**Background**
An army medical service loses bearers when they fetch wounded soldiers under fire. It wants a remotely driven tracked robot with a humanoid torso, which picks a casualty up in its two arms and carries them out. We build special vehicles to order and expect to deliver three a year. We have our own milling, turning, sheet-metal, welding, paint and electronics shops, and regular suppliers for castings, forgings, extrusions, mouldings, printed parts, rubber and drives.

**Goals**
- Lift a casualty with kit, 120 kg in all, from the ground, and carry them on board. The carrying surface must bear 1,200 N.
- Drive at 5 km/h or more on level ground, and climb a 15° slope laden.
- Work for an hour on one charge.
- Give the driver a forward view at head height and another from above the machine.
- If power fails or the robot is stopped, hold the casualty where they are. Afterwards, bystanders must be able to free a person caught by any limb, by hand.

**Constraints**
- Supply: 48 V, to suit the service's chargers.
- Mass: 400 kg without casualty, for a light trailer.
- Size when packed for travel: within a trailer bed 2.1 m long and 1.7 m wide, and no more than 2.5 m high with aerials up.
- Emergency stop to ISO 13850, on the machine and by radio.
- Use in rain, dust and mud, over rubble and kerbs.
- Tracks and electronics must be replaceable in a field workshop with hand tools.
- Cost: 300,000 euros to build each robot. At three a year there is no budget for production tooling.

**Design reasoning**

**What the lift asks**

The casualty weighs 1,177 N, or 589 N on each arm. An arm must reach the ground, so I allow 522 mm from shoulder to elbow and 765 mm from elbow to tip. The worst case is the torso leaning 43° with both arms straight out. The load's centre is then 0.62 + 1.02 = 1.64 m ahead of the hips, and the casualty alone asks 1,930 N m of them. With arms, torso and head I estimate 3,560 N m, still to be tested.

**Four tracks, not two**

A short two-track base would end at the knee axis, 0.54 m ahead of the hips. The casualty, 1.1 m beyond it, tips the robot with 1,290 N m, while hull and rear modules give back only about 850. It would fall on its face. One long rigid track would stand, but could neither raise its nose at a kerb nor kneel. So each side has a rear module, and a front one that swings 90° up or down about the knee. They lie side by side, at 238 to 436 mm and 468 to 666 mm from the middle, which the 1.7 m width allows.

Driving each belt by itself would need two more motors and hub gearboxes, at 11.3 kg each. Instead one 2 kW motor sits in each front module. The front belt turns a sleeve at the knee, and the sleeve drives the rear belt. The knee shaft runs inside the sleeve, so swing and travel have separate drives. While a front module swings, its traction motor must turn along, or the rear belt creeps.

**Joints that hold, yet can be freed**

Self-locking worm drives would hold without power, but nobody could push a limb off a trapped person. I use hollow strain wave reducers of 160 to 1 with frameless motors and spring-applied brakes. Twelve hold-to-run keys on the back release the brakes, past the stop circuit, one axis at a time.

Thirteen such modules serve hips, waist, knees and arms. They share four reducer sizes, two motors, two brakes and one driver board. The cost aim decides this: at three robots a year, special drives for each joint would never repay their design.

| Axis | Needed, N m | Rated / peak | Brake |
|---|---|---|---|
| Hips, pair | 3,560 | 1,570 / 4,400 | 5,120 |
| Waist | 1,230 | 610 / 1,530 | 2,560 |
| Knee | 1,600 | 410 / 1,145 | 2,560 |
| Shoulder pitch | 770 | 410 / 1,145 | 1,120 |
| Shoulder roll | 770 | 380 / 840 | 1,120 |
| Arm twist, elbow | 320 | 380 / 840 | 1,120 |

The shoulder carries 589 N × 1.02 m = 600 N m, and the arm's own weight adds about 170. The elbow carries 589 × 0.495 = 292, plus the hand. The needs of waist and knee are estimates; the knee's is for the laden robot on one front tip, which is beyond its drive and left to its brake. A full lift therefore runs above rated torque for some seconds, and then the brakes hold. A crossed roller bearing of 250 × 276 mm takes the torso's tilting moment, so the waist reducer only turns it. The head pans and tilts on two braked servos of 8 N m each.

**Blades without a wrist**

A wrist axis would hang another 9 kg of drive beyond the elbow. I leave it out and pin the blade to a plate on the elbow module's housing. The blade is 7075 plate, 8 mm thick and tapered to 2 mm at the tip so that it slides under a body. It hangs below its root, so it bends most at the outer screws, under 589 N × 0.33 m = 194 N m. On the 133 mm of width left by their holes that is 137 MPa. Even doubled by the notch at a hole, it stays below the 460 MPa or so at which 7075 yields.

**A tray that gets out of the way**

A fixed tray close to the column would stop the torso at 27° of lean, short of the 43° it needs to reach the ground. So the tray runs 220 mm forward on two ball screw modules. A casualty rides with it 120 mm out. The load hangs about 0.35 m ahead of the carriages, which move with the tray. Two carriages on each rail, 144 mm apart, take this as a couple of about 1.4 kN, against 21 kN rated. On the 14° deck the slides push about 320 N; each motor gives 1,400.

**Speed and slope**

The motor's 3,000 rpm pass a 1.5 to 1 toothed belt and a 20 to 1 hub gearbox. The sprocket turns at 100 rpm and moves 0.96 m of track each turn, which is 5.8 km/h. Both sides together pull 2 × 175 / 0.153 = 2,290 N continuously. Laden at 580 kg, a 15° slope takes 1,470 N, and rolling resistance at 8% another 455.

**Made by threes**

Frames and side plates are aluminium plate, milled with rib pockets to save mass. Round parts are turned. Highly loaded pieces are 7075 and the rest mostly 6061. Castings would need patterns, and the covers would need moulds, for which there is no budget. So the rounded covers are sintered nylon, made with their screw bosses in place. Sprockets and rollers are acetal, which runs in mud without grease.

**Wires through the joints**

Two 48 V, 21 Ah packs in the hull hold 2.0 kWh. Power passes two contactors in series, then fused trunks. These run through the hollow hips, waist and knees in liners of 22 mm bore, so turning joints cannot snag them. An unswitched feed keeps the 24 V computer alive with the drives off. The stop button and the radio each open two channels; each channel drops one contactor and one stop line to every driver. Cameras and lidar sit in the head, and a dome camera on a mast looks down over the machine.

**Assembly and service**

1. Each joint module is built and tested on the bench.
2. The hull is closed round its hip and waist modules and batteries.
3. The knee drives join hips and cross tube; wheels, belts, outer plates, decks and slides follow.
4. Torso, tray, backpack, arms, head and mast go on last.

To tension the front track, the belt case and the rib cover on the module's inner side come off, since the clamping screws lie under them. For a new rear belt the tray is unpinned, and the slide hood, the deck with its slide, fender, skirt, eccentrics and tail wheel come off. The belt then passes over the outer plate and the front module, and the knee stays together. Every joint driver has a screw-locked plug.

**Check against the brief**

- Lift 120 kg: hips, waist and arms stay within peak torque on paper, for seconds only, with the knees held by their brakes. The shoulder roll has only 70 N m to spare, so the lift is to be tested, as is reaching the ground by kneeling and leaning. The roll bears its full 770 only with an arm straight out to the side. With the casualty in front, even 0.5 m outside the shoulder, it bears 589 × 0.5 = 295 N m and half the arm's own 170, together 380, so its reducer can stay.
- Surface for 1,200 N: the slides bear it, as shown above. For ribs, end rails and brackets the bending must be worked out, then tested. At 844 × 630 mm the tray bears the trunk, not the whole body. Fold-out leaves must carry head and legs clear of the tracks.
- 5 km/h: met, 5.8 at rated motor speed.
- 15° laden: the drive force is met; grip and balance are to be tested.
- One hour: to be tested. Level driving takes about 730 W at the tracks, but a 15° climb at full speed 1,925 N × 1.6 m/s = 3.1 kW, too much for an hour. The service must say how much it climbs.
- Two views: met, from the head's eyes at 1.47 m and the mast's dome camera at 1.68 m.
- Holding: every brake in the table exceeds its load on paper, though a knee held at 1,600 N m also loads its reducer beyond the peak of 1,145, which is to be tested; those of tracks and tray slides are to be tested on a slope. The knees need the hips' reducer, good for 2,200 N m, and a drum with room for it and the cables. Freeing by hand is to be tested; the limb must be supported first. With flat batteries the release keys need the charger, and neck, tray and tracks have no key. So the keys need a reserve battery, and neck, tray and tracks need keys. A held key must also short the motor's phases, so that nothing drops or rolls away. Lifting torso and arms takes up to 3,560 − 1,930 = 1,630 N m, so a hand jack must ride along.
- 48 V: met by both packs. Whether the service's chargers suit their charging voltage and socket is still to be asked.
- 400 kg: missed. Rear modules 110, front 82, hull 89, torso 58, arms 100, tray 15.5 and head 5 make about 460 kg. Larger knee reducers and motors add 2 × 11.2 kg and make it at least 482, which laden takes 2,000 N of the 2,290 at 15°; is a heavier trailer possible?
- Size: met, at about 1.86 × 1.50 × 2.21 m of the 2.1 × 1.7 × 2.5 allowed.
- Stop to ISO 13850, and rain, dust and mud: to be tested, once the stop circuit's performance level is worked out.
- Rubble and kerbs: to be tested. Clearance is only 33 mm under the cross tube's flanges unless the robot kneels. The tube needs a skid plate, and the clearance when kneeling must be calculated.
- Field repair: provided for as above for rear tracks and joint drivers, and to be tried with hand tools. The traction amplifiers come off under their screwed boxes; a way to the backpack's electronics has yet to be laid down. How the front track is changed is still to be worked out. The front wheel must come out too. Its screws to the hub gearbox lie behind wheel stub and inner plate, which need openings for them.
- Cost: not costed. Shared modules, milled plate and printed covers serve it, but suppliers' prices must be added up against the 300,000 euros before release.

Some weak spots stay open. A knee drive cannot raise the laden robot on one front tip; its brake only holds it. Besides the hips' reducer it needs their motor, for 2,200 N m. The rear side plates, 8 mm thick, will bend some millimetres at the tail wheel under hard side thrust. If a calculation shows that the track can come off, they must be thicker there. Drawn fully in, the tray comes within 14 mm of the column, and only the controller keeps it from closing on a casualty. Stops on its slides must keep it 120 mm out, and pressure-sensitive edges on the tray and under its leaves must halt torso, tray and front modules. The controller must also keep arms, torso, tray and front modules apart. The left arm must swing out before the tray's restraints open fully.

The model that follows has none of these changes yet. We can't release it until knee drives, brake release, tray, front wheel and skid plate are put right, the trailer is settled and the cost is added up.

design.py (build123d, millimetres) builds the pieces and their assembly, and ends with product, the parts list, where each made piece names the folder of its shop programs. Its other words: bodies: what moves as one, the first standing still; joins: how the copies of a body hold; joints: a tree, each at 0 in the pose drawn; stops: copies that meet at the end of a range; couples: gears, screws, belts and cables; cables: drawn only; order: each copy with the way it comes from, and how far; show: about six seconds of the product at work; carries: the load of its use; yearly: how many are made in a year; spec: the ratings, loads, sizes and flows of such a product; drives: what moves each axis; tools: tool points with their payload. Part 1 of 6:

FILE: design.py
"""Tracked casualty-rescue robot with a humanoid torso. It faces -x, and its left side is -y."""

import math
from contextlib import contextmanager
from functools import cache
from types import SimpleNamespace as Sizes

from build123d import *


def spoke(radius, angle, about=(0, 0)):
    return about[0] + radius * math.cos(math.radians(angle)), about[1] + radius * math.sin(math.radians(angle))


def swung(point, angle):
    return spoke(math.hypot(*point), math.degrees(math.atan2(point[1], point[0])) + angle)


def bolt_circle(d, count, start=0, about=(0, 0)):
    return [spoke(d / 2, start + 360 * k / count, about) for k in range(count)]


def grid(xs, ys):
    return [(x, y) for x in xs for y in ys]


def both(*sizes):
    return [sign * size for size in sizes for sign in (-1, 1)]


def shifted(points, at):
    return [(at[0] + x, at[1] + y) for x, y in points]


def flipped(points):
    """The same holes, seen from the other face."""
    return [(x, -y) for x, y in points]


# ---------------------------------------------------------------- sizes

THIGH_SLOPE, KNEE_LIFT, LEAN = 14, 7, 23
SHOULDER_PITCH, SHOULDER_ROLL, ELBOW_BEND = 21, 29, 90
NECK_TILT, TRAY_SLOPE = 10, 5

# Screws and fits, by thread size
PITCH = {3: 0.5, 4: 0.7, 5: 0.8, 6: 1, 8: 1.25, 10: 1.5, 12: 1.75, 16: 2}
FINE = {12: 1.5, 16: 1}  # on the barrels of panel parts
CLEAR = {3: 3.4, 4: 4.5, 5: 5.5, 6: 6.6, 8: 9, 10: 11}
HEAD_D = {3: 5.5, 4: 7, 5: 8.5, 6: 10, 8: 13, 10: 16}
SINK_D = {3: 6.5, 4: 8.2, 5: 9.8, 6: 11, 8: 14.5, 10: 17.5}
TAP_DEPTH = {3: 9, 4: 13, 5: 14, 6: 17, 8: 21, 10: 26}
PILOT_D, TAPPING_CLEAR = 2.8, 3.9  # for 3.5 tapping screws in nylon
LEAD_IN, SLIP, CAN_PLAY, TIGHT, REGISTER = 0.5, 0.04, 0.2, 0.02, 2
EASE = 0.08  # on bores of 80 and more, which take the pilots of bought units

# Joint modules: z = 0 is the seat of the reducer's flange, and the output looks along +z
# Torques are at most the lesser of motor x 160 x 0.6 and the reducer's own, whose high-torque type is taken as 1.3 times the standard one.
LIGHT = Sizes(d=115, bore=87, rotor_bore=72, winding=6.5, cap_d=134, cap_holes=bolt_circle(125, 4, 45), brake_d=84, brake_high=22, brake_holes=bolt_circle(74, 4, 45),
              cup=102, room=10, post=30, rated=4.3, peak=12, holds=7)
HEAVY = Sizes(d=150, bore=116, rotor_bore=98, winding=7.5, cap_d=168, cap_holes=bolt_circle(159, 4, 45), brake_d=124, brake_high=28, brake_holes=bolt_circle(114, 4, 45),
              cup=142, room=17, post=17, rated=9, peak=25, holds=16)
HIPS = Sizes(name="58", size=58, flange_d=240, flange=16, body_d=200, can_d=208, bore=52, shaft_d=62, output_d=168, output=34, input_d=70, input=-68, screw=10, collar=76, motor=HEAVY, rear=HEAVY,
             flange_holes=bolt_circle(226, 24, 7.5), output_holes=bolt_circle(130, 12, 15), input_holes=bolt_circle(61, 3), rated=785, peak=2200)
WAIST = Sizes(name="50", size=50, flange_d=214, flange=16, body_d=175, can_d=183, bore=52, shaft_d=62, output_d=150, output=32, input_d=70, input=-58, screw=8, collar=76, motor=HEAVY, rear=HEAVY,
              flange_holes=bolt_circle(200, 12, 15), output_holes=bolt_circle(120, 12, 15), input_holes=bolt_circle(61, 3), rated=610, peak=1530)
BIG = Sizes(name="45", size=45, flange_d=195, flange=16, body_d=160, can_d=168, bore=52, shaft_d=62, output_d=134, output=32, input_d=70, input=-52, screw=8, collar=76, motor=LIGHT, rear=LIGHT,
            flange_holes=bolt_circle(180, 18, 10), output_holes=bolt_circle(100, 12, 15), input_holes=bolt_circle(61, 3), rated=410, peak=1145)
SMALL = Sizes(name="40", size=40, flange_d=175, flange=14, body_d=140, can_d=146, bore=46, shaft_d=55, output_d=118, output=30, input_d=64, input=-48, screw=8, collar=66, motor=LIGHT, rear=LIGHT,
              flange_holes=bolt_circle(158, 12, 15), output_holes=bolt_circle(88, 12, 15), input_holes=bolt_circle(55, 3), rated=380, peak=840)
KNEES = Sizes(**vars(BIG) | {"name": "45 knee", "can_d": 170, "rear": HEAVY})  # the hips' brake holds 2560 N m; loaded and on one front wheel, a knee carries 1600
RATIO, CAN_FLANGE, CAN_PILOT, CAN_WALL, CABLE_WAY = 160, 8, 14, 2.5, 30
# Behind the reducer, measured from its input end
STACK, ROTOR_SCREW_SEAT, CAN_END, CAP_FLANGE, CAP_FLOOR, CAP_POCKET, CHEEK_SEAT, JOURNAL_END = (-27, -2), -28, -36, -42, -45, -43, -50, -58
LINER_D, LINER_END_D, LINER_BORE, LINER_COLLAR, COLLAR_SEAT = 27, 25, 22, 1.5, 1.6
BRAKE_BORE, BRAKE_FLAT, BRAKE_SCREW_SEAT, CUP_WALL, LEAD_BUSH, MOTOR_CORE = 38, 18, 17, 3, Sizes(d=18, bore=16), 2.6
WAVE_SPRING = Sizes(d=51.5, bore=46.5, thick=0.4, waves=3, fitted=1.5, drawn=1.7)
BEARING_LIP = CAP_FLOOR + 1.5
BEARING_BACK = BEARING_LIP + WAVE_SPRING.fitted
# Behind the brake, measured outward from the board's underside; each ring is shimmed to 0.4 from its sensor, gauged from the tops of the board's posts
BOARD_D, BOARD_BORE, BOARD_FLAT, BOARD, BOARD_HOLES, SENSOR_HIGH, SENSOR_GAP = 100, 27, 46, 1.6, bolt_circle(92, 4, 45), 0.9, 0.4
RING_FACE, RING_THICK, RING_DISH, RING_HUB, RING_BORE, SHIM = -SENSOR_HIGH - SENSOR_GAP, 2.5, -7, -12, 35, 1
ROTOR_RING, OUTPUT_RING = Sizes(d=64.5, pole_pairs=64, pole=1.5, sensor=28.75), Sizes(d=44.5, pole_pairs=32, pole=2, sensor=18.35)
CAP_LID_SEAT, CAP_LID, GASKET, GASKET_SQUEEZED, LID_BUSH, POST_STUD, POST_THREAD = 8, 2, 1.5, 1, Sizes(d=28, long=5), 6, 8
BRIDGES, BRIDGE_HIGH, HEAT_PAD, HEAT_PAD_SQUEEZED = (-36, -28, -23, 23), 1, 2, 1.6  # where the transistors lie; their heat goes through a pad into the lid
MOTOR_PLUG, MOTOR_PITCH, SMALL_PLUGS = (-46, 0), 5, grid([-44], both(9.5))
SOCKET = Sizes(half=19.6, high=12.5, face=47, back=42.6, tails=34, shell=6, screws=both(16.66), row=37.5, poles=both(6.86), hole=3.9)  # D-sub of shell size A, IEC 60807-3
BEZEL_HALF, BEZEL_LOW, BEZEL_PLAY = 23.5, -16, 0.1
ROTOR_BEARING, CHEEK_BEARING = Sizes(bore=40, d=52, wide=7), Sizes(bore=110, d=126, wide=8)
KNUCKLE_D, KNUCKLE_MID, TANG_LONG, TANG_HALF, TANG_THICK = 170, -46, 92, 62, 68
TANG_HOLES = grid(both(45), both(18))
PRONG_LONG, PRONG_ROOT, PRONG_REBATE, PRONG_SCREWS = 24, 38, 6, both(49)

# Tracks and wheels
TRACK_WIDE, CARCASS, BAR_HIGH, BAR_PITCH, LUG_PITCH, LUG_HIGH, GUIDE_HIGH = 170, 10, 10, 55, 40, 12, 16
WHEEL_R, WHEEL_TEETH, TAIL_TEETH = 150, 24, 18
CORD = WHEEL_TEETH * LUG_PITCH / math.tau - WHEEL_R  # lugs and sprockets have their pitch on the cords, which lie this deep in the carcass
TAIL_R, KNEE_HIGH = TAIL_TEETH * LUG_PITCH / math.tau - CORD, WHEEL_R + CARCASS + BAR_HIGH
PLATE, SPAN, RIB_DEEP, BAY_DEEP = 8, 182, 6.5, 6  # side plates, the room between them, and their narrow and wide pockets
WHEEL_WIDE, DISC_THICK, DISC_WEB = 166, 15, 8
HUB_LONG = WHEEL_WIDE - 2 * (DISC_THICK - DISC_WEB)
WIDE_HUB = Sizes(d=150, flats=131, waist=118, pilot=124, holes=bolt_circle(138, 6, 30))
IDLER_HUB = Sizes(d=88, waist=54, pilot=62, holes=bolt_circle(76, 4, 45))
IDLER_BEARING, SHAFT_BEARING, SLEEVE_BEARING = Sizes(bore=25, d=52, wide=15), Sizes(bore=80, d=100, wide=10), Sizes(bore=110, d=126, wide=8)
ROLLER_BEARING, STUB_BEARING = Sizes(bore=17, d=35, wide=10), Sizes(bore=100, d=116, wide=8)
AXLE_END, PIN_D, HUB_FLANGE, HUB_START = 20, 16, 8, (SPAN - HUB_LONG) / 2
ROLLER_R, ROLLER_WIDE, ROLLER_TREAD = 55, 110, 13  # it runs between the track's guide lugs
ROLLER_SPACER = (SPAN - ROLLER_WIDE) / 2
KNEE_HUB_BORE, KNEE_HUB_SCREWS, KEY, KEY_LONG, KEY_SUNK = 108, (120, 240), 6, 50, 3.5  # DIN 6885 key 6 x 6
KEYWAY_TOP = KNEE_HUB_BORE / 2 + KEY - KEY_SUNK + 0.2
ECCENTRIC_D, ECCENTRIC_THROW, ECCENTRIC_FLANGE, ECCENTRIC_CIRCLE, ECCENTRIC_SET = 40, 6, 3, 51, 45
SPIGOT_D, SPIGOT_LONG, TAIL_SCREW_SINK = 16, 8, 5.5

# Rear modules: x runs from the knee to the hip, z outward from the centre plane
THIGH_LONG, THIGH_INNER, DECK_LOW, DECK_ENDS = 557, 238, 184, (-60, 578)
THIGH_OUTER = THIGH_INNER + PLATE + SPAN
THIGH_WIDE, HIP = SPAN + 2 * PLATE, (THIGH_LONG, 0)
TAIL = swung((745.5, TAIL_R - WHEEL_R), -THIGH_SLOPE)
ECCENTRIC_AT = spoke(ECCENTRIC_THROW, ECCENTRIC_SET, TAIL)
THIGH_WHEELS = ((0, 0, WHEEL_R), (*TAIL, TAIL_R), (*HIP, WHEEL_R))
THIGH_ROLLERS = [swung((x, ROLLER_R - WHEEL_R), -THIGH_SLOPE) for x in (215, 380, 545)]
THIGH_PINS = THIGH_ROLLERS + grid((170, 385), [112]) + [(720, -85)]
SKIRT_LOW, TAIL_DEEP = 145, 3.5
DECK_SCREWS, FENDER_ENDS, FENDER_SCREWS = (-40, 108, 256, 404, 552), (-21, 72), (0, 52)
HATCH, HATCH_FRAME, HATCH_AT, HATCH_HOLES = (63, 77), 10, (273, -11), grid(both(56), both(70))
DUCT_LONG, DUCT_HOLES, LID_THICK = 220, grid((-195, -85), both(12)), 14
JUNCTION, JUNCTION_HOLES, THIGH_PORTS, PORT_D = (90, 110, 60), grid(both(35), both(45)), [(185, 0), (273, 85)], 24
KNEE_SEAT, DRUM_D, DRUM_BORE, DRUM_FLANGE, DRUM_HOLES, DRUM_PORT = 189, 274, 238, 9, bolt_circle(256, 16, 11.25), 152
CROSS_TUBE_D, CROSS_TUBE_WALL, CROSS_TUBE_HALF, CROSS_FLANGE, CROSS_HOLES = 250, 2.5, 122, 6, bolt_circle(262, 12, 15)
CROSS_WINDOW, CROSS_LID_SCREWS, CROSS_LID_HOLES = (55, 70), (61, 119), grid([0], both(50))
SHAFT_START, SHAFT_DOWELS, SHAFT_HOLES = 236, bolt_circle(60, 3), bolt_circle(60, 3, 40) + bolt_circle(60, 3, 80)
DOWEL_D, DOWEL_LONG, DOWEL_DEEP = 10, 20, 14
KNEE_RING, KNEE_RING_HOLES = 15, bolt_circle(200, 6, 30)

# Front modules: x runs forward from the knee
FLIPPER_LONG, FLIPPER_INNER, MOTOR_X = 820, 468, 560
FLIPPER_OUTER = FLIPPER_INNER + PLATE + SPAN
FLIPPER_WHEELS = ((0, 0, WHEEL_R), (FLIPPER_LONG, 0, WHEEL_R))
FRONT, MOTOR = (FLIPPER_LONG, 0), (MOTOR_X, 0)
FLIPPER_PINS, FRONT_PINS, FRONT_PIN_SINK = grid((230, 345, 460), both(WHEEL_R - ROLLER_R)), grid([630], both(WHEEL_R - ROLLER_R)), 4.6
TRACK_TAKE_UP, STUB_HOLES, DRIVE_WEB = 8, bolt_circle(72, 4, 45), 7
SLEEVE_START, SLEEVE_END = THIGH_INNER + PLATE + 2, FLIPPER_OUTER - 2
CARRIER, CARRIER_HOLES = 8, grid((642, 730), both(55))
FACE_HOLES, FACE_PILOT, DRIVE_SHAFT, MOTOR_SLIDE = bolt_circle(92, 4), 60, 19, 4  # motor and hub gearbox
GEARBOX_LONG, GEARBOX_CASE, GEARBOX_FLANGE, GEARBOX_HOLES = 96, 80, 90, bolt_circle(63, 6)
PULLEY_R, PULLEY_Z, KEY_TOP = (29.9, 45.2), 21, DRIVE_SHAFT / 2 + 2.5  # HTD 8M with 24 and 36 teeth
CASE_R, CASE_HIGH, CASE_HOLES = 92, 50, grid((560, 690, 820), both(82))
CASE_GROOVES, CASE_GROOVE, CASE_BEVEL = range(6, 42, 6), (3, 1.5), 4
HUB_CAP_D, HUB_CAP_HIGH, CASE_WALL, CASE_SCREW_SEAT = 116, 25, 4, 42
RIB_COVER_START, RIB_COVER_HIGH, RIB_COVER_HOLES = 400, 8, grid((418, 735), both(40))
NOSE_END, NOSE_HIGH, NOSE_KINK, NOSE_SLOPE, BEAM_HALF, NOSE_HOLES = 206, 50, 140, 8, 62, grid((160, 186), both(42))
BOX_X, BOX_HOLES, AMPLIFIER_HOLES = 298, grid(both(70), both(57)), grid(both(60), both(30))
LINK_X, LINK_HOLES = 426, grid([0], both(52))
ROD_Y, ROD_SINK, ROD_START, ROD_LONG, ROD_THREAD, NUT_LONG, NUT_D, NUT_HEXAGON = 118, 11, 143, 547, 150, 100, 24, 14
LUG_XS, LUG_HALF, LUG_HOLES = (150, 497, 672), 18, grid([-21], both(10))
SKID_SOLE, SKID_HALF, SKID_RAMP, SKID_EAR, SKID_PLAY = WHEEL_R - LUG_HIGH - 1.5 - ROD_Y, 9, 24, 14, 0.2  # the drive lugs' tips run 1.5 off the sole

# Hull and torso: the origin is on the hip axis, x rearward, z up the column
HULL_X, HULL_Y, HULL_LOW, HULL_TOP, HULL_ROOF, HULL_WALL, HULL_INNER, HULL_SIDE = 182, 226, 12, 178, 10, 8, 186, 20
BELLY_R, BELLY_ANGLE, BELLY_SCREWS = 135, 38, (30, 90)
HIP_SEAT = THIGH_INNER + REGISTER - HIPS.output
HULL_EDGE = HULL_INNER + HULL_SIDE / 2
PANEL_HOLES, TOP_HOLES = grid(both(HULL_EDGE), (26, 88, 150)), grid((-150, -50, 50, 150), both(HULL_EDGE))
BATTERY_Z, BATTERY_HOLES = 88, grid(both(104), both(55))
CONTACTOR, CONTACTOR_AT, CONTACTOR_HOLES = (66, 56, 54), (-36, 138), grid(both(22), [0])
FUSE_BOX, FUSE_BOX_AT, FUSE_BOX_HOLES, SEAL_WIDE = (120, 52, 46), (62, 137), grid(both(30), [0]), 3
VENTS = grid(both(78), [112])
COLUMN_D, WAIST_Z, COLUMN_FLOOR, COLUMN_TOP, WAIST_HOLES = 290, 290, 300, 432, bolt_circle(270, 8, 22.5)
RING_GROOVES, RING_GROOVE, RING_TOP, RING_POCKET = range(188, 270, 11), (5, 3), WAIST_Z - 4, 56
WAIST_BEARING = Sizes(bore=250, d=276, wide=13)  # clamped by both rings, it takes the torso's weight and tilting moment
OUTER_CLAMP = Sizes(d=306, bore=268, holes=bolt_circle(296, 24, 7.5))
INNER_CLAMP = Sizes(d=258, bore=226, holes=bolt_circle(239, 18, 10))
CLAMP_THICK, CLAMP_NIP, DIAPHRAGM = 5, 0.05, 4
COLUMN_HOLES = [spoke(133, turn + angle) for turn in (0, 180) for angle in both(30, 50)]
TORSO_LOW, TORSO_TOP, TORSO_FRONT, TORSO_BACK, TORSO_Y, TORSO_PLATE, SHOULDER_Z = 462, 1030, -112, 150, 128, 12, 914
FOOT_DOWN, FOOT_ACROSS, FOOT = (-85, -58, 58, 85), (-30, 0, 30), (18, 22)
BACK_SCREWS, BACK_THICK = (500, 650, 800, 950), 5
CHEST_LOW, CHEST_SCREWS, BELLY_SHELL_SCREWS = 612, (630, 800, 975), (485, 590)
BEAM_LOW, BEAM_TOP, BEAM_HOLES, COLLAR_HOLES = 982, 1020, grid(both(36), [1012]), grid(both(20), both(108))
GUARD_HOLES, STRUT_AT = bolt_circle(209, 12), (-85, 820)

# Backpack
PACK_Y, PACK_WALL, PACK_LOW, PACK_TOP, PACK_REAR, PACK_BULGE, PACK_SEAM, FIN_TOP, HOOD_LIP = 182, 8, 464, 982, 305, 358, 555, 741, 330
PACK_FRONT = TORSO_BACK + BACK_THICK
PACK_PROFILE = ((PACK_REAR, 790, 60), (PACK_BULGE, 870, 60), (PACK_BULGE, PACK_TOP, 15))
PACK_EDGE_SCREWS = (490, 600, 730, 860, 955)
PACK_LID_SCREWS, FIN_SCREWS, SOCKET_SCREWS = (180, 225, 270), (570, 648, 728), (485, 535)
HOOD_SCREWS = [(PACK_REAR - 9, 760), (PACK_BULGE - 16, 866), (PACK_BULGE - 12, 969)]
PACK_FACE_SCREWS = grid([168], (520, 575, 630, 685, 760, 815, 885, 930)) + grid([232], (722, 774.5, 825.5))
FANS, FAN_HOLES, FILTER_THICK = grid([220], (619, 685)), grid(both(25), both(25)), 4  # 60 fan with screws on a 50 square
STOP_AT, RADIO_AT, RADIO_HOLES, PACK_PORT = (0, 904), (105, 927), grid(both(45), both(28)), (0, 953)
SADDLE_X, SADDLE_HOLES = (PACK_FRONT + HOOD_LIP) / 2, grid(both(13), [0])
SPINE_HOLES, POWER_AT, SOCKET_AT = grid(both(12), (580, 725)), (-145, 532), (0, 532)
PANEL_INSERTS = {"Data socket": ((36, 533), (20, 11)), "Charge gauge": ((-100, 479), (36, 12))}
KEYPADS, KEYPAD = grid([116], (533, 479)), (84, 12)
COMPUTER_Z, COMPUTER_HOLES, CONVERTER_AT, CONVERTER_HOLES = 655, grid(both(95), both(60)), (95, 860), grid(both(22), both(55))
STOP_BOARD, STOP_BOARD_AT, STOP_BOARD_HOLES, BOARD_GAP, BACK_PORT, CHEST_BOX_Z = (120, 90), (-50, 850), grid(both(55), both(40)), 5, 768, 525
STOP_PLUGS = {"24 V in": (51, -26), "power button": (-52, 22), "stop button": (34, 37), "radio": (-45, 37), "drives": (-2, -37), "computer": (-44, -37),
              "contactor A": (17, -37), "contactor B": (33, -37), "neck pan": (-14, 37), "neck tilt": (8, 37)}
MAST_AT, MAST_FOOT_HOLES = (312, 924), bolt_circle(80, 6)

# Arms: x runs along the limb from the roll or elbow axis
ROLL_Y, CHEEK_LONG, CHEEK_THICK, CHEEK_HALF, FORK_HALF, PLATE_STEP, END_PLATE = 330, 228, 14, 68, 88, 22, 14
PITCH_FACE, CONE_END = TORSO_Y + TORSO_PLATE + CAN_FLANGE + BIG.output, ROLL_Y - TANG_LONG
CONE_FLOOR, SOCKET_FLOOR, PRONG_SCREW_SEAT, CONE_SKIRT, CONE_POCKET = PITCH_FACE + 9, CONE_END - PRONG_LONG, 46, 8, 18
TWIST_SEAT = CHEEK_LONG + END_PLATE + CAN_FLANGE
ELBOW_X = TWIST_SEAT + SMALL.output + END_PLATE + CHEEK_LONG
CHEEK_HOLES, COVER_HOLES = grid([CHEEK_LONG - PLATE_STEP / 2], both(56)), grid((106, 198), both(60))
COVER_R, COVER_WALL, UPPER_HALF, UPPER_END, SLOT_HALF, SLOT_END = 90.5, 2, 101, 256, 35.5, 80
TIE_RODS, TIE_HALF = [(92, 108), (170, 108), (216, 86)], 85
RIM_NOTCHES = [(42, 88), (248, 84), spoke(COVER_R - 5, 150), spoke(COVER_R - 5, 250)]
WRIST_THICK, WRIST_PIN, WRIST_LUGS, ROOT_HALF, ROOT_LONG = 20, (14, 36), (28, 58), 80, 134
BLADE_DROP, BLADE_THICK, BLADE_HALF, BLADE_TIP, BLADE_TAPER, BLADE_SLOPE = 68, 8, 95, 673, 345, 1
CLIP_WIRE, CLIP_BEHIND = 2, 1.2
BLADE_HOLES = grid((34, 70), (-68, 0, 68))

# Neck and head: the head's origin is on the tilt axis
NECK_Z, NECK_D, NECK_HALF, PAN_SEAT = 1077, 86, 80, 990
CUP_D, CUP_LONG = 58, 12
SERVO_D, SERVO_CASE, SERVO_LONG, SERVO_BACK_HOLES, SERVO_HOLES = 76, 30, 36, bolt_circle(34, 4, 45), bolt_circle(64, 6)
YOKE_Y, YOKE_THICK, HEAD_PLATE_Z, HEAD_FLOOR, YOKE_SCREWS = 86, 8, 50, 58, both(18)
SKULL_AT, SKULL_R, CREST_R, CREST_HALF, FACE_X, TEMPLE_Y, JAW_THICK = (28, 180), 146, 163, 35, -72, 118, 12
NAPE, NAPE_SLOPE, NAPE_SHEET, LID_HOLES, SKULL_HOLES = 102, 27, 2, [(-46, -68), (46, -68), (0, 86)], [(52, -34), (52, 34), (70, 0)]
LIDAR_X, LIDAR_D, LIDAR_HIGH = -22, 103, 72
EYES, EYE_HOLES, BROW_Z, BROW_HOLES = grid(both(60), [191]), bolt_circle(44, 4, 45), 280, grid(both(16), (-50, 30))
EAR_HOLES, CHIN_X, CHIN_Z = bolt_circle(116, 6), -118, 36

# Mast: upright as the robot stands, measured from its foot on the backpack
MAST_D, MAST_OUT, MAST_TUBE, MAST_STUB = 50, 52, (56, 290), 24
MAST_SEAT, MAST_ROOT, MAST_ROOT_END, MAST_ROOT_SCREWS, MAST_WAY, MAST_WAY_AT = 26, 30, -22, grid(both(8.5), [0]), 18, 7
MAST_TUBE_SCREWS, STUB_SCREW = grid(range(45, 360, 90), (MAST_TUBE[0] + 8, MAST_TUBE[1] - 8)), -14
CROSS_Z, DOME_X, ANTENNA_X, BOOM_D = 428, -396, 76, 25
ANTENNA_HOLES, BOOM_SCREWS = grid(both(18), [0]), grid((-55, -40), [0])

# Tray slides: on the deck, x along the rear module, y inward from the middle of the deck
DECK_THICK, SLIDE_Y, RAIL_LONG, SCREW_HIGH, CARRIAGE_TOP, STROKE, TRAY_LADEN, SCREW_LEAD = 6, -28, 500, 38, 46, 220, 120, 5
CARRIAGE_XS, CARRIAGE_HALF = (272, 416), 39  # two carriages on each rail take the tray's overhang as a couple
FOOT_ENDS = CARRIAGE_XS[0] - CARRIAGE_HALF, CARRIAGE_XS[1] + CARRIAGE_HALF
RAIL_HOLES, CARRIAGE_HOLES, SLIDE_MOTOR_HOLES = grid((30, 120, 210, 344, 478), both(12)), grid(both(25), both(14)), grid(both(24), both(24))
HOOD_ENDS, HOOD_HIGH, HOOD_Y, SHIELD_Y, SLIDE_COVER_SCREWS = (-50, 496), 62, -80, 32, (-20, 223, 466)
SLIDE_COVER_HOLES = [(0, x - sum(HOOD_ENDS) / 2) for x in SLIDE_COVER_SCREWS]
SHIELD_THICK, SHIELD_FOOT, SHIELD_WALL, SHIELD_LIP = 2, 10, 16, SHIELD_Y - SLIDE_Y - 8
BRACKET_WEB, BRACKET_FOOT, BRACKET_SOLE, BRACKET_HOLES = 12, 40, 8, [hole for x in CARRIAGE_XS for hole in shifted(CARRIAGE_HOLES, (x, 0))]

# Tray: the origin is the middle of its rear lower edge
TRAY_AT, TRAY_LONG, TRAY_HALF, TRAY_HIGH, TRAY_SKIN, TRAY_RAIL = (252, 0, 555), 630, 422, 70, 2, 10
STRINGER_Y = THIGH_INNER + THIGH_WIDE / 2 - SLIDE_Y + BRACKET_WEB / 2 + 0.2
TRAY_RIBS, RAIL_SCREWS, SKIN_SCREWS, SKIN_END_SCREWS = (-190, 0, 190), (16, 52), range(-570, -59, 85), both(85, 329)
TRAY_PINS, TRAY_PIN_GRIP = grid((-455, -380, -230, -155), [-22]), TRAY_RAIL + BRACKET_WEB + 0.2
TUBE_D, TUBE_WALL, TUBE_BEND, GRIP_D = 20, 2, 50, 36
HANDLE_X, HANDLE_Y, HANDLE_HALF, HANDLE_LOW, HANDLE_TOP, HANDLE_POSTS = -684, 207, 178, 35, 166, both(122)
RESTRAINT_XS, RESTRAINT_Y, RESTRAINT_LOW, RESTRAINT_TOP, RESTRAINT_REACH, RESTRAINT_TURN, RESTRAINT_WALL = (-470, -410), -445, 32, 185, -50, -305, 3
HINGE_HALF, HINGE_CHEEK, HINGE_PLAY, HINGE_ENDS, HINGE_SCREW_Z = 14, 10, 0.3, (RESTRAINT_XS[0] - 22, RESTRAINT_XS[1] + 22), 34
PIVOT, LOCK_PIN_D, RESTRAINT_OPEN = (RESTRAINT_Y, 3), 6, 90
LOCK_HOLES = [spoke(24, angle, PIVOT) for angle in (75, 105)]  # the restraints swing out about their foot, and are pinned shut, or raised over a chest

# Cables, with thin-walled ETFE cores; a loom's strands are (diameter, across, aside)
JOINT_CABLE, LINK, CONTACTOR_LEAD = 7, 10, 3.5  # 2 x 2.5 mm2 with CAN, both stop lines and the brake release in one sheath; one core of 35 mm2; 4 x 0.25 mm2
BATTERY_LOOM = ((7, -3.6, 0), (7, 3.6, 0))  # two cores of 16 mm2
TRUNK = ((5.5, -2.8, 0), (5.5, 2.8, 0), (4.5, 0, 4.2))  # two cores of 10 mm2, and a lead with four pairs: CAN, both stop lines and up to four brake releases
ARM_LOOM = ((4.5, -4.6, 0), (4.5, 4.6, 0), (4.5, 0, 0))  # two cores of 6 mm2, and that lead
MOTOR_LOOM = ((5.5, -5.6, 0), (5.5, 0, 0), (5.5, 5.6, 0), (6, 2.8, 5.2))  # three cores of 10 mm2, and a lead for brake and encoder
SPLITTER = (TANG_LONG - 4, TANG_LONG + 20, -20, 20, 28)


# ---------------------------------------------------------------- sketches and features

def corner_edges(points, radii, closed):
    """Lines through points, with an arc at each one that has a radius."""
    ends, edges = [], []
    for k, (point, radius) in enumerate(zip(points, radii)):
        if not radius:
            ends.append((point, None, point))
            continue
        back, on = (points[k - 1] - point).normalized(), (points[(k + 1) % len(points)] - point).normalized()
        half = math.radians(back.get_angle(on)) / 2
        middle = point + (back + on).normalized() * (radius / math.sin(half) - radius)
        ends.append((point + back * (radius / math.tan(half)), middle, point + on * (radius / math.tan(half))))
    for k, (first, middle, last) in enumerate(ends):
        if middle is not None:
            edges.append(Edge.make_three_point_arc(first, middle, last))
        following = ends[(k + 1) % len(ends)][0]
        if (closed or k + 1 < len(ends)) and (following - last).length > 1e-6:
            edges.append(Edge.make_line(last, following))
    return edges


def outline(*corners):
    """A face through corners (x, y) or (x, y, radius)."""
    if sum(a[0] * b[1] - a[1] * b[0] for a, b in zip(corners, corners[1:] + corners[:1])) < 0:
        corners = corners[::-1]
    return Face(Wire(corner_edges([Vector(*c[:2]) for c in corners], [c[2] if len(c) > 2 else 0 for c in corners], True)))


def symmetric(*half):
    """An outline from its half above the x axis."""
    return outline(*half, *[(x, -y, *radius) for x, y, *radius in reversed(half)])


def oblong(x0, x1, y0, y1, radius=0):
    return outline((x0, y0, radius), (x1, y0, radius), (x1, y1, radius), (x0, y1, radius))


def disc(d, at=(0, 0)):
    return Face(Wire.make_circle(d / 2, Plane(origin=(*at, 0))))


def tangents(wheels):
    """For wheels (x, y, radius), anticlockwise: the outward direction of the straight run that leaves each."""
    return [math.degrees(math.atan2(b[1] - a[1], b[0] - a[0]) - math.acos((a[2] - b[2]) / math.dist(a[:2], b[:2]))) for a, b in zip(wheels, wheels[1:] + wheels[:1])]


def wrapped(*wheels, grow=0):
    """The face inside a band stretched round wheels."""
    ways, edges = tangents(wheels), []
    for k, wheel in enumerate(wheels):
        after, wrap = wheels[(k + 1) % len(wheels)], (ways[k] - ways[k - 1]) % 360
        edges.append(Edge.make_three_point_arc(*[spoke(wheel[2] + grow, ways[k] - wrap * share, wheel) for share in (1, 0.5, 0)]))
        edges.append(Edge.make_line(spoke(wheel[2] + grow, ways[k], wheel), spoke(after[2] + grow, ways[k], after)))
    return Face(Wire(edges))


def placed(faces, at=(0, 0), angle=0):
    return [face.moved(Location((*at, 0), (0, 0, angle))) for face in faces]


def inset(face, by):
    return Face(face.outer_wire().offset_2d(-by))


def sectors(r0, r1, count, rib, at=(0, 0), start=0, only=None, corner=3.5):
    """Windows between the spokes of a ring."""
    span = 360 / count
    inner, outer = ([spoke(r, a) for a in (math.degrees(math.asin(rib / 2 / r)), span / 2, span - math.degrees(math.asin(rib / 2 / r)))] for r in (r0, r1))
    window = Face(Wire([Edge.make_line(inner[0], outer[0]), Edge.make_three_point_arc(*outer), Edge.make_line(outer[2], inner[2]), Edge.make_three_point_arc(*inner[::-1])]))
    window = window.fillet_2d(corner, window.vertices())
    return [placed([window], at, start + span * k)[0] for k in only or range(count)]


def pad(faces, z0, z1, plane=Plane.XY, mode=Mode.ADD):
    """Extrudes faces from z0 to z1 above the plane."""
    faces = faces if isinstance(faces, list) else [faces]
    extrude([face.moved(plane.offset(z0).location) for face in faces], amount=z1 - z0, dir=plane.z_dir, mode=mode)


def pocket(faces, z0, z1, plane=Plane.XY):
    pad(faces, z0, z1, plane, Mode.SUBTRACT)


def lofted(sections, mode=Mode.ADD):
    """A faceted body through (height, face)."""
    loft([face.moved(Location((0, 0, z))) for z, face in sections], ruled=True, mode=mode)


def holes(points, d, z0, z1, plane=Plane.XY):
    pocket([disc(d, point) for point in points], z0, z1, plane)


def tapped(points, size, mouth, way, plane=Plane.XY):
    """Blind threads that run from the mouth the given way."""
    holes(points, size, mouth, mouth + way * TAP_DEPTH[size], plane)


def counterbored(points, size, back, mouth, deep=None):
    holes(points, CLEAR[size], back, mouth)
    holes(points, SINK_D[size], mouth, mouth + math.copysign(deep or size + 0.5, back - mouth))


def radial(angle, z=0, radius=0):
    """A plane that looks outward from the z axis."""
    return Plane((*spoke(radius, angle), z), x_dir=(*spoke(1, angle + 90), 0), z_dir=(*spoke(1, angle), 0))


def turned(*profile, lead=LEAD_IN, at=(0, 0), mode=Mode.ADD):
    """Revolves a closed profile of (diameter, z); its square outer corners get a lead-in."""
    points = [Vector(d / 2, z) for d, z in profile]
    sense, corners = sum(a.cross(b).Z for a, b in zip(points, points[1:] + points[:1])), []
    for k, point in enumerate(points):
        back, on = points[k - 1] - point, points[(k + 1) % len(points)] - point
        outer = lead and point.X and abs(back.dot(on)) < 1e-6 and on.cross(back).Z * sense > 0 and min(back.length, on.length) > 2.5 * lead
        corners += [point + back.normalized() * lead, point + on.normalized() * lead] if outer else [point]
    section = outline(*[(c.X, c.Y) for c in corners]).moved(Location((*at, 0)) * Plane.XZ.location)
    revolve(section, Axis((*at, 0), (0, 0, 1)), mode=mode)


def ring(outer, bore, z0, z1, lead=LEAD_IN):
    turned((bore, z0), (outer, z0), (outer, z1), (bore, z1), lead=lead)


def seat(d, mouth, floor, at=(0, 0)):
    """A bore with a lead-in at its mouth."""
    turned((0, mouth), (d + 2 * LEAD_IN, mouth), (d, mouth + math.copysign(LEAD_IN, floor - mouth)), (d, floor), (0, floor), lead=0, at=at, mode=Mode.SUBTRACT)


def hexagon(across):
    return outline(*bolt_circle(across / math.cos(math.pi / 6), 6))


def other_hand(piece):
    return mirror(piece, about=Plane.XZ)


# ---------------------------------------------------------------- standard parts

def make_cap_screw(d, length):
    with BuildPart() as screw:
        turned((0, -length), (d, -length), (d, 0), (HEAD_D[d], 0), (HEAD_D[d], d), (0, d), lead=0)
        pocket(hexagon(0.8 * d), d / 2, d)
    return screw.part


def make_button_screw(d, length):
    with BuildPart() as screw:
        turned((0, -length), (d, -length), (d, 0), (1.75 * d, 0), (1.75 * d, 0.15 * d), (0.9 * d, 0.55 * d), (0, 0.55 * d), lead=0)
        pocket(hexagon(0.63 * d), 0.2 * d, d)
    return screw.part


def make_set_screw(d, length):
    with BuildPart() as screw:
        pad(disc(d), -length, 0)
        pocket(hexagon(d / 2), -d / 2, 0)
    return screw.part


def make_tapping_screw(d, length):
    with BuildPart() as screw:
        turned((0, -length), (0.2 * d, -length), (d, 0.8 * d - length), (d, 0), (1.9 * d, 0), (1.9 * d, 0.45 * d), (1.3 * d, 0.8 * d), (0, 0.8 * d), lead=0)
        pocket(hexagon(0.7 * d), 0.4 * d, d)
    return screw.part


def make_dowel(d, length):
    with BuildPart() as dowel:
        ring(d + 0.01, 0, 0, length, lead=d / 10)  # ISO 2338 m6
    return dowel.part


def make_sleeve(outer, bore, length):
    """Any plain ring or length of tube."""
    with BuildPart() as sleeve:
        with BuildSketch():
            Circle(outer / 2)
            Circle(bore / 2, mode=Mode.SUBTRACT)
        extrude(amount=length)
    return sleeve.part


def raceway(size, less=0):
    """The parting of a bearing's two rings; the row of balls is drawn with the inner one."""
    pitch, ball, middle = (size.bore + size.d) / 2 - less, min(size.wide / 2, (size.d - size.bore) / 4) - less / 2, size.wide / 2
    return (pitch, 0), (pitch, middle - ball / 2), (pitch + ball, middle - ball / 2), (pitch + ball, middle + ball / 2), (pitch, middle + ball / 2), (pitch, size.wide)


def make_inner_ring(size):
    with BuildPart() as race:
        turned((size.bore, size.wide), (size.bore, 0), *raceway(size, 0.06), lead=0.3)
    return race.part


def make_outer_ring(size):
    with BuildPart() as race:
        turned((size.d, size.wide), (size.d, 0), *raceway(size), lead=0.3)
    return race.part


# ---------------------------------------------------------------- joint modules

def make_reducer_housing(m):
    with BuildPart() as housing:
        low, high = m.input + 8, m.output - 3
        turned((m.shaft_d + 0.2, low), (m.body_d - SLIP, low), (m.body_d - SLIP, 0), (m.flange_d, 0), (m.flange_d, m.flange), (m.body_d, m.flange),
               (m.body_d, high), (m.output_d + 0.1, high), (m.output_d + 0.1, 2), (m.shaft_d + 0.2, 2))
        holes(m.flange_holes, CLEAR[6], 0, m.flange)
    return housing.part


def make_reducer_output(m):
    with BuildPart() as output:
        ring(m.output_d - SLIP, m.shaft_d + 0.2, 2.1, m.output)
        holes(m.output_holes, m.screw, m.output, m.output - 1.5 * m.screw)
    return output.part


def make_wave_generator(m):
    """The hollow input shaft, with the three of its six threads that are used"""
    with BuildPart() as shaft:
        turned((m.bore, m.input), (m.input_d, m.input), (m.input_d, m.input + 7.9), (m.shaft_d, m.input + 7.9), (m.shaft_d, m.output - 1), (m.bore, m.output - 1))
        holes(m.input_holes, 4, m.input, m.input + 7.6)
    return shaft.part


def make_stator(motor):
    with BuildPart() as stator:
        ring(motor.d - SLIP, motor.bore, *STACK, lead=0)
        ring(motor.d - 6, motor.bore + 2, STACK[0] - motor.winding, STACK[1] + motor.winding, lead=2)  # potted end windings
    return stator.part


def make_motor_rotor(motor):
    with BuildPart() as rotor:
        ring(motor.bore - 1.2, motor.rotor_bore, *STACK)
    return rotor.part


def motor_bores(m):
    seat(m.body_d + EASE, 0, m.input + 6)
    seat(m.motor.d + EASE, m.input + CAN_END, m.input + STACK[1])
    holes([(0, 0)], m.motor.d - 4, m.input + STACK[1], m.input + 6)
    if m.rear is not m.motor:
        seat(m.rear.d + EASE, m.input + CAN_END, m.input + STACK[0])
    tapped(m.rear.cap_holes, 4, m.input + CAN_END, 1)


def make_motor_can(m):
    end, pilot, step = m.input + CAN_END, -CAN_FLANGE - CAN_PILOT, m.input + 3
    body, waist, rim = max(m.body_d + 2 * CAN_WALL - 1, m.rear.cap_d), m.motor.d + 2 * CAN_WALL, end + (8 if m.rear is m.motor else 12)
    with BuildPart() as can:
        turned((0, 0), (m.flange_d, 0), (m.flange_d, -CAN_FLANGE), (m.can_d - CAN_PLAY, -CAN_FLANGE), (m.can_d - CAN_PLAY, pilot), (body, pilot - 2), (body, step), (waist, step), (waist, rim),
               (m.rear.cap_d, rim), (m.rear.cap_d, end), (0, end))
        motor_bores(m)
        holes(m.flange_holes, CLEAR[6], -CAN_FLANGE, 0)
    return can.part


def knuckle_body():
    """The housing of a roll or elbow module, with the tang that carries it."""
    low, high = KNUCKLE_MID - TANG_THICK / 2, KNUCKLE_MID + TANG_THICK / 2
    pad(disc(KNUCKLE_D), low, 0)
    pad(oblong(0, TANG_LONG, -TANG_HALF, TANG_HALF), low, high)
    fillet([e for e in edges().filter_by(Axis.Z) if abs(abs(e.center().Y) - TANG_HALF) < 0.1 and e.center().X < TANG_LONG - 1], 12)
    pad(disc(LIGHT.cap_d), SMALL.input + CAN_END, low)
    pocket(sectors(61.5, 82.5, 4, 12, start=45, only=range(3), corner=7.5), SMALL.input + CAN_END, KNUCKLE_MID)
    pocket(sectors(72.25, 82.75, 12, 12, start=45, only=range(9), corner=5.1), -40, 0)  # between the reducer's screws
    motor_bores(SMALL)
    tapped(SMALL.flange_holes, 6, 0, -1)
    return low, high


def make_shoulder_knuckle():
    """Its tang ends in two prongs that fit the shoulder cone's socket."""
    end = TANG_LONG + PRONG_LONG
    with BuildPart() as knuckle:
        low, high = knuckle_body()
        pad(oblong(TANG_LONG, end, -TANG_HALF, TANG_HALF), low, high)
        chamfer(knuckle.edges().filter_by(Axis.Z).group_by(Axis.X)[-1], 2 * LEAD_IN)
        pocket(oblong(TANG_LONG - 4, end + 20, -PRONG_ROOT, PRONG_ROOT, 10), low, high)
        pocket(oblong(LIGHT.cap_d / 2 + 1, end + 20, -PRONG_ROOT, PRONG_ROOT, 10), low, KNUCKLE_MID)  # cable way
        for face, way in ((low, 1), (high, -1)):
            pocket([oblong(TANG_LONG - 8, end + 20, y, 2 * y, 7.5) for y in both(TANG_HALF - PRONG_REBATE)], face, face + way * PRONG_REBATE)  # clear of the socket's round corners
            tapped(grid([end - PRONG_LONG / 2], PRONG_SCREWS), 10, face, way)
    return knuckle.part


def make_elbow_knuckle():
    with BuildPart() as knuckle:
        low, _ = knuckle_body()
        tapped([(y, KNUCKLE_MID + z) for y, z in TANG_HOLES], 10, TANG_LONG, -1, Plane.YZ)
        pocket(oblong(LIGHT.cap_d / 2 + 1, TANG_LONG - 3, -35, 35, 7.5), low, KNUCKLE_MID)
    return knuckle.part


def board_level(rear):
    """The board's underside, from the reducer's input end."""
    return CAP_FLOOR - rear.brake_high - rear.room


def make_rotor_shaft(m):
    journal, spigot_bore, d, bearing = ROTOR_BEARING.bore + 0.01, m.bore - 6, m.motor.rotor_bore, BEARING_BACK + ROTOR_BEARING.wide
    window, shoulder, tail = (d - 58) / 2, board_level(m.rear) - RING_HUB + SHIM, board_level(m.rear) - RING_DISH
    with BuildPart() as shaft:
        turned((spigot_bore, 3), (m.bore - SLIP, 3), (m.bore - SLIP, 0), (d + 4, 0), (d + 4, STACK[1]), (d - SLIP, STACK[1]), (d - SLIP, ROTOR_SCREW_SEAT), (44, ROTOR_SCREW_SEAT), (44, bearing),
               (journal, bearing), (journal, CAP_FLOOR + 2), (BRAKE_BORE - SLIP, CAP_FLOOR + 2), (BRAKE_BORE - SLIP, shoulder), (RING_BORE - SLIP, shoulder), (RING_BORE - SLIP, tail),
               (CABLE_WAY, tail), (CABLE_WAY, STACK[0] + 4), (spigot_bore, STACK[0] + 4))
        holes(m.input_holes, CLEAR[4], ROTOR_SCREW_SEAT, 0)
        holes([hole for start in (40, 80) for hole in bolt_circle(d - 4 - window, 3, start)], window, ROTOR_SCREW_SEAT, 0)
        pocket([oblong(x, 2 * x, -20, 20) for x in both(BRAKE_FLAT)], tail, CAP_FLOOR)  # flats that drive the brake's hub
    return shaft.part


def lead_port(rear):
    """The motor's plugs pass the end cap in a nylon bush, and its leads then lie between brake and cup."""
    return 1 - rear.brake_d / 2, 0


def make_end_cap_blank(rear):
    front, rim, wall, race = CAN_END + REGISTER, board_level(rear) - CAP_LID_SEAT + GASKET_SQUEEZED, rear.cup + 2 * CUP_WALL, ROTOR_BEARING.d + TIGHT
    boss, pilot = CHEEK_BEARING.bore, rear.brake_d + EASE
    journal = [(boss + 5, CAP_FLANGE), (boss + 5, CHEEK_SEAT), (boss + 0.01, CHEEK_SEAT), (boss + 0.01, JOURNAL_END), (wall, JOURNAL_END - 1)] if rear is LIGHT else [(wall, CAP_FLANGE)]
    with BuildPart() as blank:
        turned((race, CAN_END), (rear.d - 4, CAN_END), (rear.d - 4, front), (rear.d - SLIP, front), (rear.d - SLIP, CAN_END), (rear.cap_d, CAN_END), (rear.cap_d, CAP_FLANGE), *journal, (wall, rim),
               (rear.cup + EASE, rim), (rear.cup + EASE, CAP_FLOOR - REGISTER), (pilot, CAP_FLOOR - REGISTER), (pilot, CAP_FLOOR), (47, CAP_FLOOR), (47, BEARING_LIP), (race, BEARING_LIP))
    return blank.part


def make_end_cap(rear):
    """A cup in which the rotor's bearing floats; it centres the brake, and shuts in brake, encoders and board."""
    blank, board, notch = make_end_cap_blank(rear), board_level(rear), BEZEL_HALF + BEZEL_PLAY
    with BuildPart() as cap:
        add(blank)
        pocket(sectors(29, rear.d / 2 - 4.5, 4, 10, start=45, only=(0, 2, 3)), CAP_POCKET, CAN_END)
        pocket(oblong(0, rear.d, -notch, notch), board - CAP_LID_SEAT, board - BEZEL_LOW + BEZEL_PLAY)  # for the socket's bezel
        holes(rear.cap_holes, CLEAR[4], CAP_FLANGE, CAN_END)
        holes(rear.brake_holes, 4, CAP_FLOOR, CAN_END)
        holes([lead_port(rear)], LEAD_BUSH.d + 0.25, CAP_FLOOR - REGISTER, CAN_END)
        if rear is LIGHT:
            holes(BOARD_HOLES, 3, CAP_FLOOR - REGISTER, CAN_END)
    return cap.part


def make_wave_spring():
    s, angles = WAVE_SPRING, range(0, 360, 15)
    lift = [(s.drawn - s.thick) * math.sin(math.radians(s.waves * angle / 2)) ** 2 for angle in angles]
    inner, outer = (Edge.make_spline([Vector(*spoke(d / 2, angle), z) for angle, z in zip(angles, lift)], periodic=True) for d in (s.bore, s.d))
    with BuildPart() as spring:
        add(Solid.extrude(Face.make_surface_from_curves(inner, outer), (0, 0, s.thick)))
    return spring.part


def make_brake_body(rear):
    """Counter plate, room for the disc, and armature and magnet as one"""
    d, high = rear.brake_d, rear.brake_high
    with BuildPart() as body:
        turned((50, 0), (d, 0), (d, high), (50, high), (50, 6), (d - 19, 6), (d - 19, 2.5), (50, 2.5))
        counterbored(rear.brake_holes, 4, 0, high, high - BRAKE_SCREW_SEAT)
        if rear is HEAVY:
            holes(BOARD_HOLES, 3, high - POST_THREAD, high)
    return body.part


def make_brake_disc(rear):
    d, end = rear.brake_d - 20, rear.brake_high - 5
    with BuildPart() as rotor:
        turned((0, 0), (46, 0), (46, 2.6), (d, 2.6), (d, 5.9), (46, 5.9), (46, end), (0, end), lead=0)
        pocket(list((disc(BRAKE_BORE) & oblong(-BRAKE_FLAT - TIGHT, BRAKE_FLAT + TIGHT, -d, d)).faces()), 0, end)
    return rotor.part


def make_rotor_ring():
    """Dished, so that the output's ring lies inside it, face by face."""
    back, dish = RING_FACE - RING_THICK, OUTPUT_RING.d + 1.5
    with BuildPart() as magnet:
        turned((RING_BORE, RING_HUB), (49, RING_HUB), (49, back), (ROTOR_RING.d, back), (ROTOR_RING.d, RING_FACE), (dish, RING_FACE), (dish, RING_DISH), (RING_BORE, RING_DISH), lead=0)
    return magnet.part

def make_cable_liner(m):
    """Shields the cables from the rotor. Its collar is bonded on the output's face and centred by the link; its end carries the output's encoder ring, and runs in the lid's bush."""
    face, shoulder, end = m.output - m.input, board_level(m.rear) - RING_FACE + RING_THICK + SHIM, board_level(m.rear) - CAP_LID_SEAT - CAP_LID
    with BuildPart() as liner:
        turned((LINER_BORE, end), (LINER_END_D - SLIP, end), (LINER_END_D - SLIP, shoulder), (LINER_D, shoulder), (LINER_D, face), (m.collar - 0.1, face),
               (m.collar - 0.1, face + LINER_COLLAR), (LINER_BORE, face + LINER_COLLAR))
    return liner.part


def make_board_post(length):
    with BuildPart() as post:
        pad(hexagon(5), -length, 0)
        pad(disc(3), -length - POST_STUD, -length)
        holes([(0, 0)], 3, -POST_THREAD, 0)
    return post.part


def make_driver_board():
    with BuildPart() as board:
        ring(BOARD_D, BOARD_BORE, 0, BOARD, lead=0)
        pocket(oblong(BOARD_FLAT, BOARD_D, -BOARD_D, BOARD_D), 0, BOARD)
        holes(grid([SOCKET.row], SOCKET.poles), SOCKET.hole, 0, BOARD)
        holes(BOARD_HOLES, 3.2, 0, BOARD)
    return board.part


def socket_shell(grow=0):
    """The D of the socket, seen from outside."""
    low, high = -SOCKET.high / 2 - 4.6 - grow, -SOCKET.high / 2 + 4.6 + grow
    return outline((-11.4 - grow, low, 2.6 + grow), (11.4 + grow, low, 2.6 + grow), (13 + grow, high, 2.6 + grow), (-13 - grow, high, 2.6 + grow))


def make_joint_socket():
    """Hangs under the board's straight edge; the plug's two screws lock in its flange."""
    s, middle = SOCKET, -SOCKET.high / 2
    with BuildPart() as socket:
        pad(oblong(s.back, s.face, -s.half, s.half), -s.high, 0)
        pad(oblong(s.tails, s.back, -10, 10), -9, 0)  # the contacts' bent tails
        pad(socket_shell(), s.face, s.face + s.shell, Plane.YZ)
        pocket(socket_shell(-0.4), s.face, s.face + s.shell, Plane.YZ)
        pad([disc(3.6, (y, middle)) for y in s.poles] + [disc(1, pin) for pin in grid(both(1.37), [middle + 1.42]) + grid((0, *both(2.74)), [middle - 1.42])], s.face, s.face + s.shell - 1, Plane.YZ)
        holes(grid(s.screws, [middle]), 3, s.back + 0.4, s.face, Plane.YZ)
    return socket.part


def make_socket_bezel(rear):
    """Bonded on the socket's flange, and bedded in silicone in the end cap's notch."""
    middle = -SOCKET.high / 2
    with BuildPart() as bezel:
        pad(list((disc(rear.cup + 2 * CUP_WALL) & oblong(SOCKET.face, rear.cup, -BEZEL_HALF, BEZEL_HALF)).faces()), BEZEL_LOW, CAP_LID_SEAT - GASKET_SQUEEZED)
        pocket(oblong(-20.5, 20.5, middle - 7.75, middle + 7.75, 2), SOCKET.face + 1.2, rear.cup, Plane.YZ)  # for the plug's hood
        pocket([socket_shell(0.2), *[disc(CLEAR[3], (y, middle)) for y in SOCKET.screws]], SOCKET.face, rear.cup, Plane.YZ)
    return bezel.part


def make_block(x0, x1, y0, y1, high):
    """Any plain pad or strip."""
    with BuildPart() as block:
        pad(oblong(x0, x1, y0, y1), 0, high)
    return block.part


def make_lid_gasket(rear):
    """Cut from closed-cell EPDM foam."""
    return make_sleeve(rear.cup + 2 * CUP_WALL + 1, rear.cup + 0.4, GASKET)


def make_cap_lid(rear):
    """Four feet centre it in the end cap and press the board on its posts; the bar squeezes the heat pad on the transistors by a fifth."""
    top, foot = CAP_LID_SEAT + CAP_LID, oblong(41.5, rear.cup / 2, -4, 4, 3.9)
    with BuildPart() as lid:
        pad(disc(rear.cup + 2 * CUP_WALL), CAP_LID_SEAT, top)
        pad([placed([foot], angle=angle)[0] for angle in range(45, 360, 90)], BOARD, CAP_LID_SEAT)
        pad(oblong(*BRIDGES, 2), BOARD + BRIDGE_HIGH + HEAT_PAD_SQUEEZED, CAP_LID_SEAT)
        pad(disc(LID_BUSH.d + 6), top - LID_BUSH.long, CAP_LID_SEAT)
        seat(LID_BUSH.d - TIGHT, top - LID_BUSH.long, top)
        holes(BOARD_HOLES, CLEAR[3], BOARD, top)
    return lid.part


# ---------------------------------------------------------------- tracks and wheels

def stations(wheels, pitch, grow=0, first=180):
    """(point, outward direction) along a belt, evenly spaced on its cords; one lies on the first wheel in the direction first."""
    ways, runs = tangents(wheels), []
    for k, wheel in enumerate(wheels):
        after = wheels[(k + 1) % len(wheels)]
        runs.append((math.radians((ways[k] - ways[k - 1]) % 360) * (wheel[2] + CORD), wheel, ways[k - 1], True))
        runs.append((math.dist(spoke(wheel[2], ways[k], wheel), spoke(after[2], ways[k], after)), wheel, ways[k], False))
    whole, spots = sum(run[0] for run in runs), []
    count = round(whole / pitch)
    for n in range(count):
        along = (n * whole / count + math.radians((first - ways[-1]) % 360) * (wheels[0][2] + CORD)) % whole
        for length, wheel, way, curved in runs:
            if along <= length:
                way += math.degrees(along / (wheel[2] + CORD)) * curved
                spots.append((spoke(0 if curved else along, way + 90, spoke(wheel[2] + grow, way, wheel)), way))
                break
            along -= length
    return spots


def lug_stations(wheels, pitches=0):
    """The wheels stand so that each belt is a whole number of pitches long, 61 and 65. Both mesh with the sprockets of one knee sleeve."""
    shift = (THIGH_SLOPE + KNEE_LIFT) % (360 / WHEEL_TEETH) if wheels == FLIPPER_WHEELS else 0
    return stations(wheels, LUG_PITCH, first=180 + shift + pitches * 360 / WHEEL_TEETH)


def make_track(wheels):
    """A corded rubber track: cross bars outside, a row of drive lugs along each inner edge, and guide lugs that stand half a pitch on, so that they bear on the sides of the sprockets' teeth."""
    with BuildPart() as track:
        half = TRACK_WIDE / 2
        pad(wrapped(*wheels, grow=CARCASS), -half, half)
        pocket(wrapped(*wheels), -half, half)
        bar, lug, guide = symmetric((-2, 10), (BAR_HIGH - 0.1, 5.5)), symmetric((-LUG_HIGH, 8), (2, 11.5)), symmetric((-GUIDE_HIGH, 5), (2, 9))
        pad([placed([bar], *spot)[0] for spot in stations(wheels, BAR_PITCH, CARCASS)], -half, half)
        for z in (-half, half - DISC_THICK):
            pad([placed([lug], *spot)[0] for spot in lug_stations(wheels)], z, z + DISC_THICK)
        for z in both(WHEEL_WIDE / 2 - DISC_THICK - 6):
            pad([placed([guide], *spot)[0] for spot in lug_stations(wheels, 0.5)], z - 5, z + 5)
    return track.part


def make_sprocket(teeth, hub):
    """The spokes of the wheels on the ground are wide, for the side thrust of a turn."""
    radius, spokes = teeth * LUG_PITCH / math.tau - CORD, 34 if teeth == TAIL_TEETH else hub.d / 5
    with BuildPart() as sprocket:
        pad(disc(2 * radius), 0, DISC_THICK)
        pocket(sectors(radius - 28, radius + 12, teeth, 11, start=-180 / teeth, corner=6), 0, DISC_THICK)  # gaps for the lugs
        holes([(0, 0)], 2 * radius - 66, DISC_WEB, DISC_THICK)
        holes([(0, 0)], hub.pilot, 0, DISC_WEB)
        holes(hub.holes, CLEAR[6], 0, DISC_WEB)
        pocket(sectors(hub.d / 2 + 4, radius - 38, 6, spokes, start=30, corner=6), 0, DISC_WEB)
    return sprocket.part


def hub_blank(hub, *bore):
    """A spool with a pilot and a bolt circle for a sprocket at each end; bore is its inside from the far end back."""
    half = [(hub.pilot - 0.1, 0), (hub.pilot - 0.1, DISC_WEB), (hub.d, DISC_WEB), (hub.d, DISC_WEB + HUB_FLANGE), (hub.waist, DISC_WEB + HUB_FLANGE)]
    turned(*half, *[(d, HUB_LONG - z) for d, z in reversed(half)], *bore)
    holes(hub.holes, 6, DISC_WEB, HUB_LONG - DISC_WEB)


def flange_flats():
    """A wide hub's flanges are cut back between its screws."""
    pocket([placed([oblong(WIDE_HUB.flats / 2, WIDE_HUB.d, -37.5, 37.5)], angle=angle)[0] for angle in range(0, 360, 60)], 0, HUB_LONG)


def make_idler_hub():
    b = IDLER_BEARING
    with BuildPart() as hub:
        hub_blank(IDLER_HUB, (b.d - TIGHT, HUB_LONG), (b.d - TIGHT, HUB_LONG - b.wide), (46, HUB_LONG - b.wide), (46, b.wide), (b.d - TIGHT, b.wide), (b.d - TIGHT, 0))
    return hub.part


def make_knee_hub_blank():
    with BuildPart() as blank:
        hub_blank(WIDE_HUB, (KNEE_HUB_BORE, HUB_LONG), (KNEE_HUB_BORE, 0))
    return blank.part


def make_knee_hub():
    blank = make_knee_hub_blank()
    with BuildPart() as hub:
        add(blank)
        flange_flats()
        pocket(oblong(0, KEYWAY_TOP, -KEY / 2, KEY / 2), 0, HUB_LONG)
        for angle in KNEE_HUB_SCREWS:
            holes([(0, 0)], CLEAR[8], 0, WIDE_HUB.d / 2, radial(angle, HUB_LONG / 2))
    return hub.part


def key_outline():
    return wrapped((0, (KEY - KEY_LONG) / 2, KEY / 2), (0, (KEY_LONG - KEY) / 2, KEY / 2))


def make_key():
    with BuildPart() as key:
        pad(key_outline(), 0, KEY)
    return key.part


def drive_hub_web():
    """Where the gearbox's flange meets the hub."""
    return SPAN + PLATE - GEARBOX_LONG - HUB_START


def make_drive_hub_blank():
    web, b = drive_hub_web(), STUB_BEARING
    with BuildPart() as blank:
        hub_blank(WIDE_HUB, (113, HUB_LONG), (113, web + REGISTER), (GEARBOX_FLANGE + EASE, web + REGISTER), (GEARBOX_FLANGE + EASE, web), (46, web), (46, web - DRIVE_WEB), (113, web - DRIVE_WEB),
                  (113, b.wide), (b.d - TIGHT, b.wide), (b.d - TIGHT, 0))
    return blank.part


def make_drive_hub():
    blank, web = make_drive_hub_blank(), drive_hub_web()
    with BuildPart() as hub:
        add(blank)
        flange_flats()
        holes(GEARBOX_HOLES, CLEAR[8], web - DRIVE_WEB, web)
    return hub.part


def make_wheel_stub():
    """Carries the front wheel's inboard bearing. It is clamped in slots of the inner plate once the track is tight."""
    b = STUB_BEARING
    with BuildPart() as stub:
        turned((50, 0), (b.bore + 4, 0), (b.bore + 4, HUB_START), (b.bore + 0.01, HUB_START), (b.bore + 0.01, HUB_START + b.wide), (b.bore - 6, HUB_START + b.wide), (b.bore - 6, 10), (50, 10))
        holes(STUB_HOLES, 8, 0, 10)
    return stub.part


def make_axle():
    with BuildPart() as axle:
        end, d = AXLE_END - SLIP, IDLER_BEARING.bore + 0.01
        turned((16, -6), (end, -6), (end, 0), (d, 0), (d, SPAN), (end, SPAN), (end, SPAN + 6), (16, SPAN + 6))
    return axle.part
